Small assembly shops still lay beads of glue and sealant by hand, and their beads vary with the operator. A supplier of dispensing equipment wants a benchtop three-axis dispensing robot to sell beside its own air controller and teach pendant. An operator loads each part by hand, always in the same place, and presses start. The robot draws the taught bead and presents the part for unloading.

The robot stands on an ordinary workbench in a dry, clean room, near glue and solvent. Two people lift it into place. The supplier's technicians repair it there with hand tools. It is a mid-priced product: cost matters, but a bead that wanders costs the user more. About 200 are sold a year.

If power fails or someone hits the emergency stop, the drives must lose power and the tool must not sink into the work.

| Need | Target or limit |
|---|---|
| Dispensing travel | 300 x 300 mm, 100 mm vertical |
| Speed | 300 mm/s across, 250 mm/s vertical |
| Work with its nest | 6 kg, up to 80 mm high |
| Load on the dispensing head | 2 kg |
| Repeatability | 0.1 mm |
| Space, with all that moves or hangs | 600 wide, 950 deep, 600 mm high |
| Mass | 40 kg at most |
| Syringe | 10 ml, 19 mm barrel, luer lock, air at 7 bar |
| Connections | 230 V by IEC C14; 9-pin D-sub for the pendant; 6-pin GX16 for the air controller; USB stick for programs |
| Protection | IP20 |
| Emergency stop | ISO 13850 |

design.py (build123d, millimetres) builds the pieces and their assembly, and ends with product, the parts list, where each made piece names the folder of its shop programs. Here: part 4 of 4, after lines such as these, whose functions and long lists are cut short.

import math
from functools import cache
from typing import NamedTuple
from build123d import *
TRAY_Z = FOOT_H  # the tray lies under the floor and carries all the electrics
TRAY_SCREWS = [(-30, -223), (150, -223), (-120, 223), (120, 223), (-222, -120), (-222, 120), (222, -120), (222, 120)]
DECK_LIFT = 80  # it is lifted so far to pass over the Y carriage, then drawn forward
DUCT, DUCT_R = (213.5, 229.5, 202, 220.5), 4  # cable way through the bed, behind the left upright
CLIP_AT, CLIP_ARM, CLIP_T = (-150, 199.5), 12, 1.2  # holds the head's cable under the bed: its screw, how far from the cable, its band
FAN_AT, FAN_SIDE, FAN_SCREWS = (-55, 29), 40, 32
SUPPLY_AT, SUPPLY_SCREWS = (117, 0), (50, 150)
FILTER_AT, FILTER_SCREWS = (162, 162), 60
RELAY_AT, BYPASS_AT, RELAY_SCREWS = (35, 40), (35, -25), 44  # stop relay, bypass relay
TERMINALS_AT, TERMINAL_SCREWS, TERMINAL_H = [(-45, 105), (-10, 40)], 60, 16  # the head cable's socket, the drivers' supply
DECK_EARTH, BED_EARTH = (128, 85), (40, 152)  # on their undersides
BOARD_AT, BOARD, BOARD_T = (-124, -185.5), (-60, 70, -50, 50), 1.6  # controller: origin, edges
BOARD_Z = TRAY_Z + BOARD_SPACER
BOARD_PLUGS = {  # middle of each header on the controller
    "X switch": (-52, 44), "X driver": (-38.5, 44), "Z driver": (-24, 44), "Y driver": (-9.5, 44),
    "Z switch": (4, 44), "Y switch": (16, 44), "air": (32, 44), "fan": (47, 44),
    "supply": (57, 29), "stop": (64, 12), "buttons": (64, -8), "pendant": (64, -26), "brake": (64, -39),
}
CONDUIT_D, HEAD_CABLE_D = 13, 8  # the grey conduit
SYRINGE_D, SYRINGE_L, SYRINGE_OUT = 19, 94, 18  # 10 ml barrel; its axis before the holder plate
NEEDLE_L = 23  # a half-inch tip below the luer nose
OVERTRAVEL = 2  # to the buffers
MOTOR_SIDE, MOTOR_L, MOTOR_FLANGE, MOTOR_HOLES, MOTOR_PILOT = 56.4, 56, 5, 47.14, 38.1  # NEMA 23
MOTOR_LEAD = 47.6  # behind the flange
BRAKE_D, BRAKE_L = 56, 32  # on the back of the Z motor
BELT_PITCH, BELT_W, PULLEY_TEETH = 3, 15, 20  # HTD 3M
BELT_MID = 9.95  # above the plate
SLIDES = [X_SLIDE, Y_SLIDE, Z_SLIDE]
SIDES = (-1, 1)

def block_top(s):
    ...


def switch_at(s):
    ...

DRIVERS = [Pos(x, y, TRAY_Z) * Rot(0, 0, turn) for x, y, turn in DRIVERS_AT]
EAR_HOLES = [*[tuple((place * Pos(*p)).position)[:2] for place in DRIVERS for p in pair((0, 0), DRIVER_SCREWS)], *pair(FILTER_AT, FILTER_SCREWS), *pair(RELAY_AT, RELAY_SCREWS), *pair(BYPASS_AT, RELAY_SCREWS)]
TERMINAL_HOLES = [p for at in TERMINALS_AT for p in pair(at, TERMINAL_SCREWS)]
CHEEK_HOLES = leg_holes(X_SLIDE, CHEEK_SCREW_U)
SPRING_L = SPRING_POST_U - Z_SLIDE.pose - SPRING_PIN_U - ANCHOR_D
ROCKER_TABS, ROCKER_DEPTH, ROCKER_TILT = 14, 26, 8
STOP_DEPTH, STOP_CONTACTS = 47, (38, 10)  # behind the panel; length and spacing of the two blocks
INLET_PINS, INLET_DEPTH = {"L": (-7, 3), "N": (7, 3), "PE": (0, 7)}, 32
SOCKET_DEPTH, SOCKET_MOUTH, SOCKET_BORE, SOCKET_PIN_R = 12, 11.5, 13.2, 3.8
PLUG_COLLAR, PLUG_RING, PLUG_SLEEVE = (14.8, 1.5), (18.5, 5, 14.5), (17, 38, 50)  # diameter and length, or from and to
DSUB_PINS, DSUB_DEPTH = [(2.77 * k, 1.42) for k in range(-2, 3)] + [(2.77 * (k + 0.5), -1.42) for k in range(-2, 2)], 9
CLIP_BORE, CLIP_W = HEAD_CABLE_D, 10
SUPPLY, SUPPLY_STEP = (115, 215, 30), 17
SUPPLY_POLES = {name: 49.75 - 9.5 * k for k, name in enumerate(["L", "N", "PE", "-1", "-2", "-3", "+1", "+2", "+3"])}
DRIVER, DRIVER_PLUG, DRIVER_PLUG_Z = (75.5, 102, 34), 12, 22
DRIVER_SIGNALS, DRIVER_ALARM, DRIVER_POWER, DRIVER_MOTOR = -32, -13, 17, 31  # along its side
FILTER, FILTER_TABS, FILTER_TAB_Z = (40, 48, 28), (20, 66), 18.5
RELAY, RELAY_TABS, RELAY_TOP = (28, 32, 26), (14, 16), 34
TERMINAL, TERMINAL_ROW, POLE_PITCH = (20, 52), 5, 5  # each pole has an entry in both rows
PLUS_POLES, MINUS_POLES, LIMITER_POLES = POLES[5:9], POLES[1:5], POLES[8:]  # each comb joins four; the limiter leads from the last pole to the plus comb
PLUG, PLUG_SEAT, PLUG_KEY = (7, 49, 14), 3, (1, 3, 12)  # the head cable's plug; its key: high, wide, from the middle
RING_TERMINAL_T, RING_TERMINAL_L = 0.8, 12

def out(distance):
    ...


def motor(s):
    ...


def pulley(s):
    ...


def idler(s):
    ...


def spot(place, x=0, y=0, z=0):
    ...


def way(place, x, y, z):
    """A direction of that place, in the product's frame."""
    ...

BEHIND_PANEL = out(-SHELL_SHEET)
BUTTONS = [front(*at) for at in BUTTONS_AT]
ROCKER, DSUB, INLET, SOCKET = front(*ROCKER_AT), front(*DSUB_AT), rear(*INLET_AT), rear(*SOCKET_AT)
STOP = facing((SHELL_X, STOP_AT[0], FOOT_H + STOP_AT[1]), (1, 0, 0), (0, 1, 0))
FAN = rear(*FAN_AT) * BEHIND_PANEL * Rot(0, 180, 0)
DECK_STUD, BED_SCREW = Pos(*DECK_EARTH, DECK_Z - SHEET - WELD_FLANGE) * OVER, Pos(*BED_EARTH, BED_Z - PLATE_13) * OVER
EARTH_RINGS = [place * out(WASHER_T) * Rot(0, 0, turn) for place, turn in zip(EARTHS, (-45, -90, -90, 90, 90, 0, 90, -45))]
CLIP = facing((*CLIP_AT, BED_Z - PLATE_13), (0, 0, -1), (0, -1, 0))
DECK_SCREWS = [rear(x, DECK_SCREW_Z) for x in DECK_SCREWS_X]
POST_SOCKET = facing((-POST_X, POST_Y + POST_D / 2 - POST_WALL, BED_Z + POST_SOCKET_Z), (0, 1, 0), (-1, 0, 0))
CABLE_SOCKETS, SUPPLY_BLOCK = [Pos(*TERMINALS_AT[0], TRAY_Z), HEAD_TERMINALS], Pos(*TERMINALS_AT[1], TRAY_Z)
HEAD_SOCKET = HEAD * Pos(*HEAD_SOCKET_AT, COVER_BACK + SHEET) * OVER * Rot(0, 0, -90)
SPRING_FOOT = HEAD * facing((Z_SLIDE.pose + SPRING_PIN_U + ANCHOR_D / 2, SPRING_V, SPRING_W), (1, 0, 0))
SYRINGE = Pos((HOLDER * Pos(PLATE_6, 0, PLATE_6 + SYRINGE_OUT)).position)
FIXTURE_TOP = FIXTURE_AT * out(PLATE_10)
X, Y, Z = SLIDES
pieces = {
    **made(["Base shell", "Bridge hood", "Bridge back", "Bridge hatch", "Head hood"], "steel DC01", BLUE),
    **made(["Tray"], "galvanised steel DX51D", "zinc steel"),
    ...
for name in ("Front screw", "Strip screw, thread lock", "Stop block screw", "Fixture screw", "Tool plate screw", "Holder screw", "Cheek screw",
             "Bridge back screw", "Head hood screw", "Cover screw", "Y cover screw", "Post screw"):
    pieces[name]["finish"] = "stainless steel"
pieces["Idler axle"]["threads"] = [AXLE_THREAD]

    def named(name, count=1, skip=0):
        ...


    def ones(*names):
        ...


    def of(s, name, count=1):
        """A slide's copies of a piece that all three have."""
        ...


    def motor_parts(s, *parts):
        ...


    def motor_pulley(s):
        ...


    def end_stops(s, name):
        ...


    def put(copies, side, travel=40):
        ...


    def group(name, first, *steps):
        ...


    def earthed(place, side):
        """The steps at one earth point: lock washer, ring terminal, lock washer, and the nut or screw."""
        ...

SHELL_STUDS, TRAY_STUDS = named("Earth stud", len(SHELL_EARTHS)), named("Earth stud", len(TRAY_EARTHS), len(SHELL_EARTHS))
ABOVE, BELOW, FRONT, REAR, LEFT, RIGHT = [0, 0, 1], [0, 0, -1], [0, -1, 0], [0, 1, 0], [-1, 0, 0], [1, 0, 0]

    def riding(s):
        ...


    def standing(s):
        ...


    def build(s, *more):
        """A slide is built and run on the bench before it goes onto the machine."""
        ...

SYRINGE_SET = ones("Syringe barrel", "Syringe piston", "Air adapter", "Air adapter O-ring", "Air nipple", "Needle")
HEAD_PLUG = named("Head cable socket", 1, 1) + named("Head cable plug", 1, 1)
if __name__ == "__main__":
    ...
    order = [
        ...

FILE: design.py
        group("bridge back", ones("Bridge back"), put(named("Bridge back nut", 2), BELOW, 15), put(named("Bridge back nut", 2, 2), ABOVE, 15)),
        put(["@bridge back"], REAR), put(named("Bridge back screw", 2), ABOVE), put(named("Bridge back screw", 2, 2), BELOW, 20),
        put(ones("X cover"), FRONT), put(named("Cover screw", 4), FRONT),
        group("cheek", ones("Cheek plate"), put(named("Z plate dowel", 2), FRONT)),
        put(["@cheek"], FRONT), put(named("Cheek screw", len(CHEEK_HOLES)), FRONT),
        build(Z, put(ones("Spring post"), FRONT), put(HEAD_PLUG, REAR), put(named("Terminal block screw", 2, 4), REAR),
              put(named("Cover pillar", 2), REAR), put(named("Pillar screw", 2), FRONT),
              put(ones("Guard strip"), REAR), put(named("Guard strip screw", 2), REAR)),
        put(["@Z slide"], FRONT, 170), put(named("Z plate screw", 4), FRONT), put(ones("Balance spring"), FRONT),
        group("head hood", ones("Head hood"), put(named("Hood nut", 4, 4), REAR, 20)),
        put(["@head hood"], FRONT, 60), put(named("Head hood screw", 2), RIGHT, 20), put(named("Head hood screw", 2, 2), LEFT, 20),
        put(ones("Z cover"), FRONT), put(named("Cover screw", 4, 4), FRONT),
        group("motor cover", ones("Motor cover"), put(named("Conduit socket", 1, 1), FRONT, 20), put(named("Conduit socket nut", 1, 1), REAR)),
        put(["@motor cover"], REAR, 150), put(named("Motor cover screw", 2), REAR),
        group("deck", ones("Deck"), put(ones("Deck earth stud"), BELOW), *earthed(DECK_STUD, BELOW)),
        {"put": ["@deck"], "path": [[0, 0, DECK_LIFT], [0, -500, 0]]}, put(named("Deck corner", 2), REAR), put(named("Deck screw", len(DECK_SCREWS)), REAR),
        put(ones("Y cover"), ABOVE), put(named("Y cover screw", 4), ABOVE),
        group("table", ones("Table plate"),
              *[step for k, name in enumerate(("left riser", "right riser"))
                for step in (group(name, named("Riser", 1, k), put(named("Riser dowel", 2, 2 * k), BELOW), put(named("Fixture dowel", 1, k), ABOVE)), put([f"@{name}"], ABOVE))],
              put(named("Riser screw", 4), BELOW)),
        {"put": ["@table"], "path": [[0, 0, 20], [0, -400, 0]]}, put(named("Table screw", 4), ABOVE),
        {"put": ones("Fixture plate"), "path": [[0, 0, 20], [0, -450, 0]]}, put(named("Fixture screw", 4), ABOVE),
        put(named("Locating strip", 2) + ones("Stop block"), ABOVE), put(named("Strip screw, thread lock", 6) + named("Stop block screw", 2) + ones("Peg screw"), ABOVE),
        put(ones("Tool plate"), FRONT), put(named("Tool plate screw", 4), FRONT),
        group("holder", ones("Holder plate"), put(ones("Syringe ring", "Nose seat"), FRONT), put(named("Syringe ring screw", 2) + named("Nose seat screw", 2), REAR)),
        put(["@holder"], FRONT), put(named("Holder screw", 4), FRONT),
        put(SYRINGE_SET, ABOVE, 120), put(ones("Thumb screw"), RIGHT, 20),
        *[put(named("Conduit plug", 1, k) + named("Conduit plug ring", 1, k), REAR) for k in range(2)],
    ]

    bodies = {
        "base": ones("Base shell"),
        "table": [*riding(Y), *ones("Table plate", "Fixture plate", "Stop block", "Peg screw"), *named("Table screw", 4), *named("Riser", 2), *named("Riser screw", 4),
                  *named("Riser dowel", 4), *named("Fixture dowel", 2),
                  *named("Fixture screw", 4), *named("Locating strip", 2), *named("Strip screw, thread lock", 6), *named("Stop block screw", 2)],
        "head": [*riding(X), *standing(Z), *ones("Cheek plate", "Head hood", "Z cover", "Motor cover", "Guard strip", "Spring post", "Balance spring"),
                 *named("Cheek screw", len(CHEEK_HOLES)), *named("Z plate screw", 4), *named("Z plate dowel", 2), *named("Head hood screw", 4), *named("Hood nut", 4, 4),
                 *named("Cover screw", 4, 4), *named("Cover pillar", 2), *named("Pillar screw", 2), *named("Motor cover screw", 2), *named("Guard strip screw", 2),
                 *HEAD_PLUG, *named("Terminal block screw", 2, 4), "Conduit socket-2", "Conduit socket nut-2", "Conduit plug-2", "Conduit plug ring-2"],
        "tool slide": [*riding(Z), *SYRINGE_SET, *ones("Spring pin", "Tool plate", "Holder plate", "Syringe ring", "Nose seat", "Thumb screw"),
                       *named("Tool plate screw", 4), *named("Holder screw", 4), *named("Syringe ring screw", 2), *named("Nose seat screw", 2)],
        **{f"{s.name} rotor": motor_parts(s, "shaft") + motor_pulley(s) + of(s, "Pulley set screw, thread lock", 2) for s in SLIDES},
        **{f"{s.name} idler wheel": of(s, "Idler") + of(s, "Idler bearing outer ring", 2) for s in SLIDES},
        "start cap": named("Push button cap"), "home cap": named("Push button cap", 1, 1), "rocker": ones("Mains switch rocker"),
        "stop head": ones("Emergency stop head"), "fan wheel": ones("Fan rotor"),
    }
    CHAIN = {"X": ("base", "head"), "Y": ("base", "table"), "Z": ("head", "tool slide")}

    def reach(s):
        return [k * (s.travel / 2 + OVERTRAVEL) - s.pose for k in SIDES]

    def joint(name, kind, parent, child, place, axis, **more):
        return {"name": name, "type": kind, "on": parent, "moves": child, "at": spot(place), "axis": way(place, *axis), **more}

    joints = [
        *[joint(s.name, "slide", *CHAIN[s.name], s.frame * Pos(s.pose, 0, block_top(s)), (1, 0, 0), range=reach(s)) for s in SLIDES],
        *[joint(f"{s.name} motor", "hinge", CHAIN[s.name][0], f"{s.name} rotor", pulley(s), (0, 0, 1)) for s in SLIDES],
        *[joint(f"{s.name} idler", "hinge", CHAIN[s.name][0], f"{s.name} idler wheel", idler(s) * out(BELT_MID), (0, 0, 1)) for s in SLIDES],
        joint("start button", "slide", "base", "start cap", BUTTONS[0], (0, 0, -1), range=[0, 2.5]),
        joint("home button", "slide", "base", "home cap", BUTTONS[1], (0, 0, -1), range=[0, 2.5]),
        joint("mains switch", "hinge", "base", "rocker", ROCKER * out(1), (0, 1, 0), range=[0, 2 * ROCKER_TILT]),
        joint("emergency stop", "slide", "base", "stop head", STOP, (0, 0, -1), range=[0, 5]),
        joint("fan", "hinge", "base", "fan wheel", FAN, (0, 0, 1)),
    ]

    # ---- Wiring

    def lead(d, colour, *corners, body="base"):
        """Straight runs from terminal to terminal, joined by bends of 3.2 diameters."""
        points = [Vector(corner) for corner in corners]
        ways = [(b - a).normalized() for a, b in zip(points, points[1:])]
        through = [(points[0], ways[0])]
        for corner, before, after in zip(points[1:], ways, ways[1:]):
            back = 3.2 * d * math.tan(math.radians(before.get_angle(after) / 2))
            through += [(corner - before * back, before), (corner + after * back, after)]
        through.append((points[-1], ways[-1]))
        return {"d": d, "finish": f"{colour} plastic", "through": [[body, [round(c, 2) for c in at], [round(c, 3) for c in to]] for at, to in through]}

    def run(d, colour, start, end, *moves, body="base"):
        """A lead by its moves: each gives the next corner's new coordinates, or names the axes along which it goes as far as its end."""
        corners = [dict(zip("xyz", start))]
        for move in moves:
            corners.append({**corners[-1], **(move if isinstance(move, dict) else {axis: end["xyz".index(axis)] for axis in move})})
        return lead(d, colour, *[tuple(corner.values()) for corner in corners], end, body=body)

    def header(name, pin=0):
        x, y = BOARD_PLUGS[name]
        return spot(Pos(*BOARD_AT, BOARD_Z + BOARD_T), *((x + pin, y) if y > 40 else (x, y + pin)))

    def driver(s, along):
        return spot(DRIVERS[SLIDES.index(s)], DRIVER[0] / 2 + 7.5, along, DRIVER_PLUG_Z + 7)

    def supply(pole):
        return spot(Pos(*SUPPLY_AT, TRAY_Z), SUPPLY_POLES[pole], SUPPLY[1] / 2 - 4.2, SUPPLY[2] - 11.5)

    def inlet(pin):
        return spot(INLET, *INLET_PINS[pin], -INLET_DEPTH)

    def mains_filter(side, end):
        return spot(Pos(*FILTER_AT, TRAY_Z), side * FILTER_TABS[0] / 2, end * FILTER_TABS[1] / 2, FILTER_TAB_Z)

    def relay(side, end, at=RELAY_AT):
        return spot(Pos(*at, TRAY_Z), side * RELAY_TABS[0] / 2, end * RELAY_TABS[1] / 2, RELAY_TOP)

    def terminal(block, side, along):
        return spot([CABLE_SOCKETS[0], SUPPLY_BLOCK, CABLE_SOCKETS[1]][block], side * TERMINAL_ROW, along, TERMINAL_H)

    def cable_plug(end, along):
        return spot(CABLE_SOCKETS[end], -TERMINAL_ROW, along, PLUG_SEAT + PLUG[2])

    def stop(end, block):
        return spot(STOP, end * (STOP_CONTACTS[0] / 2 - 5), block * STOP_CONTACTS[1] / 2, -STOP_DEPTH)

    def motor_lead(s):
        return spot(motor(s), 0, -1 - MOTOR_SIDE / 2, -MOTOR_LEAD)

    def switch_lead(s):
        return spot(s.frame, *switch_at(s))

    def rocker(side):
        return spot(ROCKER, side * ROCKER_TABS / 2, 0, -ROCKER_DEPTH)

    def earth(ring):
        return spot(EARTH_RINGS[ring], RING_TERMINAL_L, 0, 2.1)

    DUCT_X, GREY, CLIP_Z = -(DUCT[0] + DUCT[1]) / 2, "#55534f", spot(CLIP, z=CLIP_T + CLIP_BORE / 2)[2]
    HEAD_PINS, POST_PINS = spot(HEAD_SOCKET, z=-SOCKET_DEPTH), spot(POST_SOCKET, 0, -SOCKET_PIN_R, -SOCKET_DEPTH)

    # The head's lead is a spare part with a plug at each end: a nine-core PUR robot cable (continuous flexing from 7.5 d = 60 mm, 180 degrees of twist a metre)
    # in a polyamide conduit, 750 long between the plugs. Both plugs point to the rear, so that its own stiffness holds it out as one free loop, 290 behind the base.
    # Over the whole X stroke it bends to 85 mm at the least, twists by 55 degrees a metre either way, and stays 20 mm clear of the table,
    # the fixture and work 100 high
    conduit = {"d": CONDUIT_D, "finish": f"{GREY} plastic", "through": [
        *[["head", spot(HEAD_SOCKET, z=along), REAR] for along in PLUG_SLEEVE[1:]], ["head", [-55, 348, 434], [-0.06, 0.87, -0.49]],
        ["base", [-35, 525, 229], [0, -0.2, -0.98]], ["base", [-77, 474, 152], [-0.75, -0.59, -0.31]],
        ["base", [-143, 437, 158], [-0.83, -0.31, 0.46]], ["base", [-207, 380, 171], [-0.45, -0.87, -0.17]],
        *[["base", spot(POST_SOCKET, z=along), FRONT] for along in PLUG_SLEEVE[:0:-1]]]}

    # Mains 230 V, 1.2 A: the inlet, fused T 3.15 A, feeds the rocker in the live core, then filter and supply.
    # Earth goes to a stud of its own in the shell, on a spot masked from the paint. Tray, supply, deck and bed each have a lead, and no stud takes more than one;
    # the uprights stand on bare seats of the bed.
    # The deck's lead, 435 long, lies over all other wiring and starts at the shell's front, half way along the deck's path. It needs 355 at most, so it stays on
    # while the deck is lifted and drawn out, and its nut is done up or undone in the open, with the deck in front of the machine.
    # 24 V, 8.8 A from the supply: one pair to the controller (fused 1.1 A; it makes 5 V, 1 A and 3.3 V, 0.2 A), one through the stop relay to the terminal block.
    # There a 5 ohm NTC charges the drivers' 1.4 mF with 4.7 A (9 A in a base at 45 C), and two jumper combs share plus and minus out to the three drivers (2 A each).
    # After 0.5 s the bypass relay closes across the NTC, on 1 V and 10 A at most; the controller enables the drivers after 1 s. So the NTC takes 0.4 J a start
    # and stays cold, and the running drivers get the full 24 V. The two relays' coils lie in parallel: a stop drops both, and each start is precharged anew.
    # X, Y and Z motor: 2.8 A a phase from their own 4.2 A drivers; step, direction and enable come from the controller in four cores each.
    # X, Y and Z home switch: 24 V, three cores each, to optocoupled inputs. The steppers run open loop, without encoders.
    # Z brake: 24 V, 0.2 A from its own output. The cable in the grey conduit carries Z motor, switch and brake in nine cores.
    # Drives loop: 5 mA from the drivers' rail through their three alarm contacts to the controller. When it opens, the brake closes by hardware and the program halts;
    # if it stays closed with the relay off, the relay has welded, and the controller refuses to start.
    # Emergency stop: one contact lies in the relays' coil circuit and so cuts the drivers' 24 V; the other blocks the step pulses, closes the brake and shuts the air valve by hardware, and tells the program.
    # Each kind of lead has a plug of its own series or number of poles on the controller.
    # Start and home buttons go to optocoupled inputs, the fan to 24 V, the D-sub to RS-232 and 5 V, the rear socket to the outputs for the air valve.
    # The leads to the tray and to the motor cover are tied into looms with 150 mm to spare, so that each can be drawn off; ties, plugs and spare length are not drawn
    cables = [
        # to the head: tray to post, the conduit, and on inside the motor cover
        run(HEAD_CABLE_D, GREY, POST_PINS, cable_plug(0, 12), {"z": 135}, {"x": DUCT_X, "y": 211.5, "z": 105}, {"z": 53.5}, {"x": -187}, {"x": -163, "z": CLIP_Z}, {"x": -137}, {"x": -105, "z": 53.5}, "x", "y"),
        conduit,
        run(HEAD_CABLE_D, GREY, cable_plug(1, 0), HEAD_PINS, {"y": 140}, {"x": HEAD_PINS[0], "y": 200, "z": HEAD_PINS[2]}, body="head"),
        # motors
        run(5, "black", motor_lead(X), driver(X, DRIVER_MOTOR), {"x": -228}, {"z": 310}, {"y": 205, "z": 270}, {"z": 135}, {"x": DUCT_X, "z": 100}, {"z": 57}, "x", "y"),
        run(5, "black", motor_lead(Y), driver(Y, DRIVER_MOTOR), {"x": -62}, {"y": 20}, {"y": -5, "z": 57}, "xy"),
        run(5, "black", motor_lead(Z), terminal(2, 1, -17.5), "z", body="head"),
        run(5, "black", terminal(0, 1, 15), driver(Z, DRIVER_MOTOR), {"z": 60}, {"y": 85}, "xy"),
        # brake
        run(2.6, "black", spot(motor(Z), 0, -BRAKE_D / 2, -MOTOR_L - BRAKE_L / 2), terminal(2, 1, 2.5), {"z": 459}, {"y": 150, "x": -15}, {"y": 132, "z": terminal(2, 1, 2.5)[2]}, body="head"),
        run(2.6, "grey", header("brake"), terminal(0, 1, -7.5), {"z": 65.5}, {"x": -22}, {"z": 48}, "y", "x"),
        # home switches
        run(2.6, "grey", switch_lead(X), header("X switch"), {"y": 218.3}, {"x": -230.5}, {"z": 135}, {"x": DUCT_X, "z": 100}, {"z": 32}, {"x": -186}, {"y": -100}, {"z": 72}, "xy"),
        run(2.6, "grey", switch_lead(Y), header("Y switch"), {"z": 68}, {"y": 150}, "x", "y"),
        run(2.6, "grey", switch_lead(Z), terminal(2, 1, 17.5), {"y": 135}, "xz", body="head"),
        run(2.6, "grey", terminal(0, 1, -22.5), header("Z switch"), {"z": 65.3}, {"y": -115}, "x", "y"),
        # step, direction and enable
        *[run(3, "grey", header(f"{s.name} driver"), driver(s, DRIVER_SIGNALS), {"z": 72}, *moves) for s, moves in ((X, ["xy"]), (Y, "yx"), (Z, "yx"))],
        # 24 V to the drivers and to the controller
        run(2.4, "red", supply("+3"), relay(1, 1), {"y": 119}, {"z": 58}, "x", "y"),
        run(2.4, "red", relay(1, -1), terminal(1, -1, LIMITER_POLES[1]), {"z": 60}, "xy"),
        run(2.4, "red", relay(1, -1), relay(1, 1, BYPASS_AT), {"z": 54}, "y"),
        run(2.4, "red", relay(1, -1, BYPASS_AT), terminal(1, -1, LIMITER_POLES[0]), {"z": 70}, {"x": 20, "y": -10}, "xy"),
        run(2.4, "black", supply("-3"), terminal(1, 1, MINUS_POLES[0]), {"y": 114}, {"z": 51}, {"x": 8}, {"y": 45}, "xy"),
        *[run(2.4, colour, terminal(1, -1, pole), driver(s, DRIVER_POWER + side * 2.5), {"z": height + side * 1.3}, "xy")
          for s, plus, minus, height in zip((X, Z, Y), PLUS_POLES[2::-1], MINUS_POLES[:0:-1], (64, 55, 61))
          for colour, pole, side in (("red", plus, 1), ("black", minus, -1))],
        run(2, "red", supply("+2"), header("supply", 2), {"y": 124}, {"z": 63.5}, "y", "x"),
        run(2, "black", supply("-2"), header("supply", -2), {"y": 120}, {"z": 63.5}, "y", "x"),
        # stop circuit
        run(1.6, "red", header("stop", 2.5), stop(-1, 1), {"z": 67}, {"x": 172}, "z", "y"),
        run(1.6, "red", stop(1, 1), relay(-1, -1), {"x": 172}, {"z": 57}, "x", "y"),
        run(1.6, "black", relay(-1, 1), header("stop", 5), {"z": 65}, {"x": 15}, "y", "x"),
        run(1.6, "red", relay(-1, -1), relay(-1, 1, BYPASS_AT), {"z": 51}, "y"),
        run(1.6, "black", relay(-1, 1), relay(-1, -1, BYPASS_AT), {"z": 50}, {"x": 17}, "y", "x"),
        run(1.6, "white", stop(-1, -1), header("stop", -2.5), {"x": 140}, "y", {"z": 65}, "x"),
        run(1.6, "white", stop(1, -1), header("stop", -5), {"x": 181}, {"y": -118}, {"x": 130}, "y", {"z": 65}, "x"),
        # drives loop
        *[run(1.6, "yellow", start, end, {"z": height}, "xy") for start, end, height in (
            (terminal(1, 1, PLUS_POLES[0]), driver(X, DRIVER_ALARM + 1.9), 68), (driver(X, DRIVER_ALARM - 1.9), driver(Z, DRIVER_ALARM + 1.9), 50),
            (driver(Z, DRIVER_ALARM - 1.9), driver(Y, DRIVER_ALARM + 1.9), 48), (driver(Y, DRIVER_ALARM - 1.9), header("stop"), 70))],
        # front and rear panel
        *[run(1.6, "white", spot(place, tab * 4.75, 0, -37), header("buttons", pins - tab), {"y": depth - tab * 1.25}, {"z": height}, "xy")
          for place, pins, depth, height in ((BUTTONS[0], 2, -187.5, 66), (BUTTONS[1], -2, -193, 70)) for tab in SIDES],
        run(3, "grey", spot(DSUB, z=-DSUB_DEPTH), header("pendant"), "y", {"x": -40}, {"z": 70}, "x"),
        run(4, "grey", spot(SOCKET * BEHIND_PANEL, z=-SOCKET_DEPTH), header("air"), {"y": 138}, {"z": 70}, {"x": -70}, {"y": -110}, "xy"),
        *[run(1.4, colour, spot(FAN, k * 1.25, FAN_SIDE / 2, 2), header("fan", k), {"z": 73.5}, {"y": -120}, "xy") for k, colour in ((-1, "red"), (1, "black"))],
        # mains
        run(2.4, "brown", inlet("L"), rocker(-1), {"y": 192}, {"z": 59}, {"y": -162}, "x", "z"),
        run(2.4, "brown", rocker(1), mains_filter(1, 1), {"y": -160}, {"z": 62}, {"x": mains_filter(1, 1)[0], "y": 212}, "z"),
        run(2.4, "blue", inlet("N"), mains_filter(-1, 1), {"y": 186}, {"x": 132, "z": mains_filter(-1, 1)[2]}, {"y": 212}, "x"),
        run(2.4, "brown", mains_filter(1, -1), supply("L"), {"y": 122}, {"x": supply("L")[0], "y": 112}),
        run(2.4, "blue", mains_filter(-1, -1), supply("N"), {"y": 122}, {"x": supply("N")[0], "y": 112}),
        # earth: inlet to shell, shell to tray, tray to supply, shell to bed, shell to deck
        run(2.4, "green", inlet("PE"), earth(0), {"y": 197}, "z"),
        run(2.4, "green", earth(1), earth(4), {"y": 195}, {"y": 180, "z": earth(4)[2]}),
        run(2.4, "green", earth(5), supply("PE"), {"x": 125}, {"x": supply("PE")[0] - 12, "y": 130, "z": 24}, {"x": supply("PE")[0], "y": 116, "z": supply("PE")[2]}),
        run(2.4, "green", earth(2), earth(7), {"y": 200}, {"z": 45}, {"x": 62, "y": 174, "z": earth(7)[2]}),
        run(2.4, "green", earth(3), earth(6), {"y": -199}, {"z": 88}, {"x": 200, "y": -110, "z": 82}, {"y": -40}, {"x": DECK_EARTH[0], "y": 20, "z": 95}, {"y": 55, "z": earth(6)[2]}),
    ]

    NEEDLE_TIP = spot(SYRINGE, z=-NEEDLE_L)
    product = {
        "name": "Benchtop three-axis glue dispensing robot",
        "yearly": 200,
        "pieces": pieces,
        "bodies": bodies,
        "joins": [
            *[[copy, "Base shell-1", "press"] for copy in named("Floor nut", len(TRAY_SCREWS)) + named("Deck nut", len(DECK_SCREWS)) + SHELL_STUDS],
            *[[copy, "Tray-1", "press"] for copy in named("Tray nut M4", len(EAR_HOLES)) + named("Tray nut M3", len(TERMINAL_HOLES)) + TRAY_STUDS],
            ["Deck-1", "Deck earth stud-1", "weld"],  # by capacitor discharge, which leaves no mark on the face
            *[[copy, "Bridge hood-1", "press"] for copy in named("Hood nut", 4)],
            *[[copy, "Head hood-1", "press"] for copy in named("Hood nut", 4, 4)],
            *[[copy, "Bridge back-1", "press"] for copy in named("Bridge back nut", 4)],
            *[[copy, "Bed-1", "press"] for copy in named("Y motor nut", 4)],
            *[[copy, "X beam-1", "press"] for copy in named("Beam dowel", 2)],
            *[[copy, f"Upright-{k + 1}", "press"] for k in range(2) for copy in named("Upright dowel", 2, 2 * k)],
            *[[copy, f"Riser-{k + 1}", "press"] for k in range(2) for copy in named("Riser dowel", 2, 2 * k) + named("Fixture dowel", 1, k)],
            *[[copy, f"{s.name} carriage-1", "press"] for s in SLIDES for copy in of(s, "Carriage dowel", 2)],
            *[[copy, "Terminal block-1", "press"] for copy in named("Jumper comb", 2) + ones("Inrush limiter")],
            *[[plug, socket, "press"] for plug, socket in zip(named("Head cable plug", 2), named("Head cable socket", 2))],
            *[[copy, "Cheek plate-1", "press"] for copy in named("Z plate dowel", 2)],
            *[[ring, *of(s, "Idler"), "press"] for s in SLIDES for ring in of(s, "Idler bearing outer ring", 2)],
            ["Spring post-1", "Z plate-1", "press"], ["Spring pin-1", "Z carriage-1", "press"],
            ["Mains switch housing-1", "Base shell-1", "snap"],
            ["USB socket-1", "Controller board-1", "solder"], ["USB socket insert-1", "USB socket-1", "press"],
            ["Pendant socket insert-1", "Pendant socket shell-1", "press"], *[[*motor_parts(s, "socket", "caps"), "press"] for s in SLIDES],
            ["Syringe piston-1", "Syringe barrel-1", "press"],  # its lip seals in the barrel, and the air pushes it down as the glue is used
            ["Needle-1", "Syringe barrel-1", "press"],  # a luer taper, which half a turn in the barrel's collar draws tight
            ["Air nipple-1", "Air adapter-1", "press"],
            ["Air adapter O-ring-1", "Air adapter-1", "press"], ["Air adapter O-ring-1", "Syringe barrel-1", "press"],  # squeezed by a sixth; its friction keeps the claws turned in
        ],
        "joints": joints,
        "stops": [{"joint": s.name, "at": end, "between": [f"{s.name} carriage-1", buffer]} for s in SLIDES for end, buffer in zip(reach(s), end_stops(s, "Buffer"))],
        "couples": [  # the jaw is no wheel: it is clamped on the belt's straight run, which moves 60 mm for a turn of the motor
            *[{"follows": f"{s.name} motor", "drive": s.name, "ratio": -360 / (PULLEY_TEETH * BELT_PITCH),
               "between": motor_pulley(s) + of(s, "Belt jaw"), "belt": f"{s.name} belt-1"} for s in SLIDES],
            *[{"follows": f"{s.name} idler", "drive": f"{s.name} motor", "between": of(s, "Idler") + motor_pulley(s), "belt": f"{s.name} belt-1"} for s in SLIDES],
        ],
        "springs": [{"copy": "Balance spring-1", "from": ["tool slide", spot(SPRING_FOOT)], "to": ["head", spot(SPRING_FOOT, z=SPRING_L)]}],
        "cables": cables,
        # 1.2 N m of holding torque on a pitch radius of 9.55 mm is 125 N; half of it may be used without losing steps, and at 300 rpm the motor pulls out at 85 N.
        # A motor's shaft bears 75 N at 20 mm from its face, 1.5 N m. It carries both runs of the belt and, with the carriage close to it, nearly all of the drive force.
        # With full payload at the controller's ramp of 2 m/s2, and each belt set by its pluck so that its short run stays taut:
        #   X: 17 N to drive, 22 N a run: 60 N at most, at 19.5 mm, 1.2 N m
        #   Z: 30 N to lift, 22 N a run: 71 N at most, at 19.5 mm, 1.4 N m; 65 N standing at home
        #   Y: 33 N to drive, 36 N a run: 72 N as the mean of a stroke and 105 N at most, at 12.5 mm, 1.3 N m
        # Only a jam slackens a belt, by 0.7 mm at 85 N, which does not let the 1.15 mm teeth jump.
        # The Z brake holds 105 N, four times the tool slide with its payload.
        "drives": [{"joint": s.name, "by": motor_parts(s, "stator", "shaft"), "rated": 60, "peak": 85, "speed": s.speed, "brake": s is Z} for s in SLIDES],
        "tools": [{"on": "Needle-1", "at": NEEDLE_TIP, "payload_kg": 2}, {"on": "Fixture plate-1", "at": spot(FIXTURE_TOP), "payload_kg": 6}],
        "carries": [{"on": ["Fixture plate-1"], "newtons": 60}],
        "order": order,
        "show": [
            {"move": {"Y": -120, "Z": 50}, "seconds": 0.8},
            {"move": {"start button": 2.5}, "seconds": 0.15},
            {"move": {"start button": 0, "X": 15, "Y": 170}, "seconds": 1},
            {"move": {"Z": -22}, "seconds": 0.4},
            {"move": {"X": -150}, "seconds": 0.8, "steady": True},
            {"move": {"Y": -10}, "seconds": 0.8, "steady": True},
            {"move": {"X": 15}, "seconds": 0.8, "steady": True},
            {"move": {"Y": 170}, "seconds": 0.8, "steady": True},
            {"move": {"Z": 50}, "seconds": 0.4},
            {"move": {"X": 0, "Y": 0, "Z": 0}, "seconds": 0.7},
        ],
        "spec": {"grams": 37200, "volts": 230, "watts": 200, "ip": 20, "flows": [  # the valve is in the air controller, a unit of its own
            {"of": "air", "bar": 7, "in": spot(SYRINGE, z=SYRINGE_L + 35), "out": spot(SYRINGE, z=SYRINGE_L - 10), "bore": 2},
            {"of": "glue", "bar": 7, "in": spot(SYRINGE, z=SYRINGE_L / 2), "out": spot(SYRINGE, z=1 - NEEDLE_L), "bore": 0.5}]},
    }
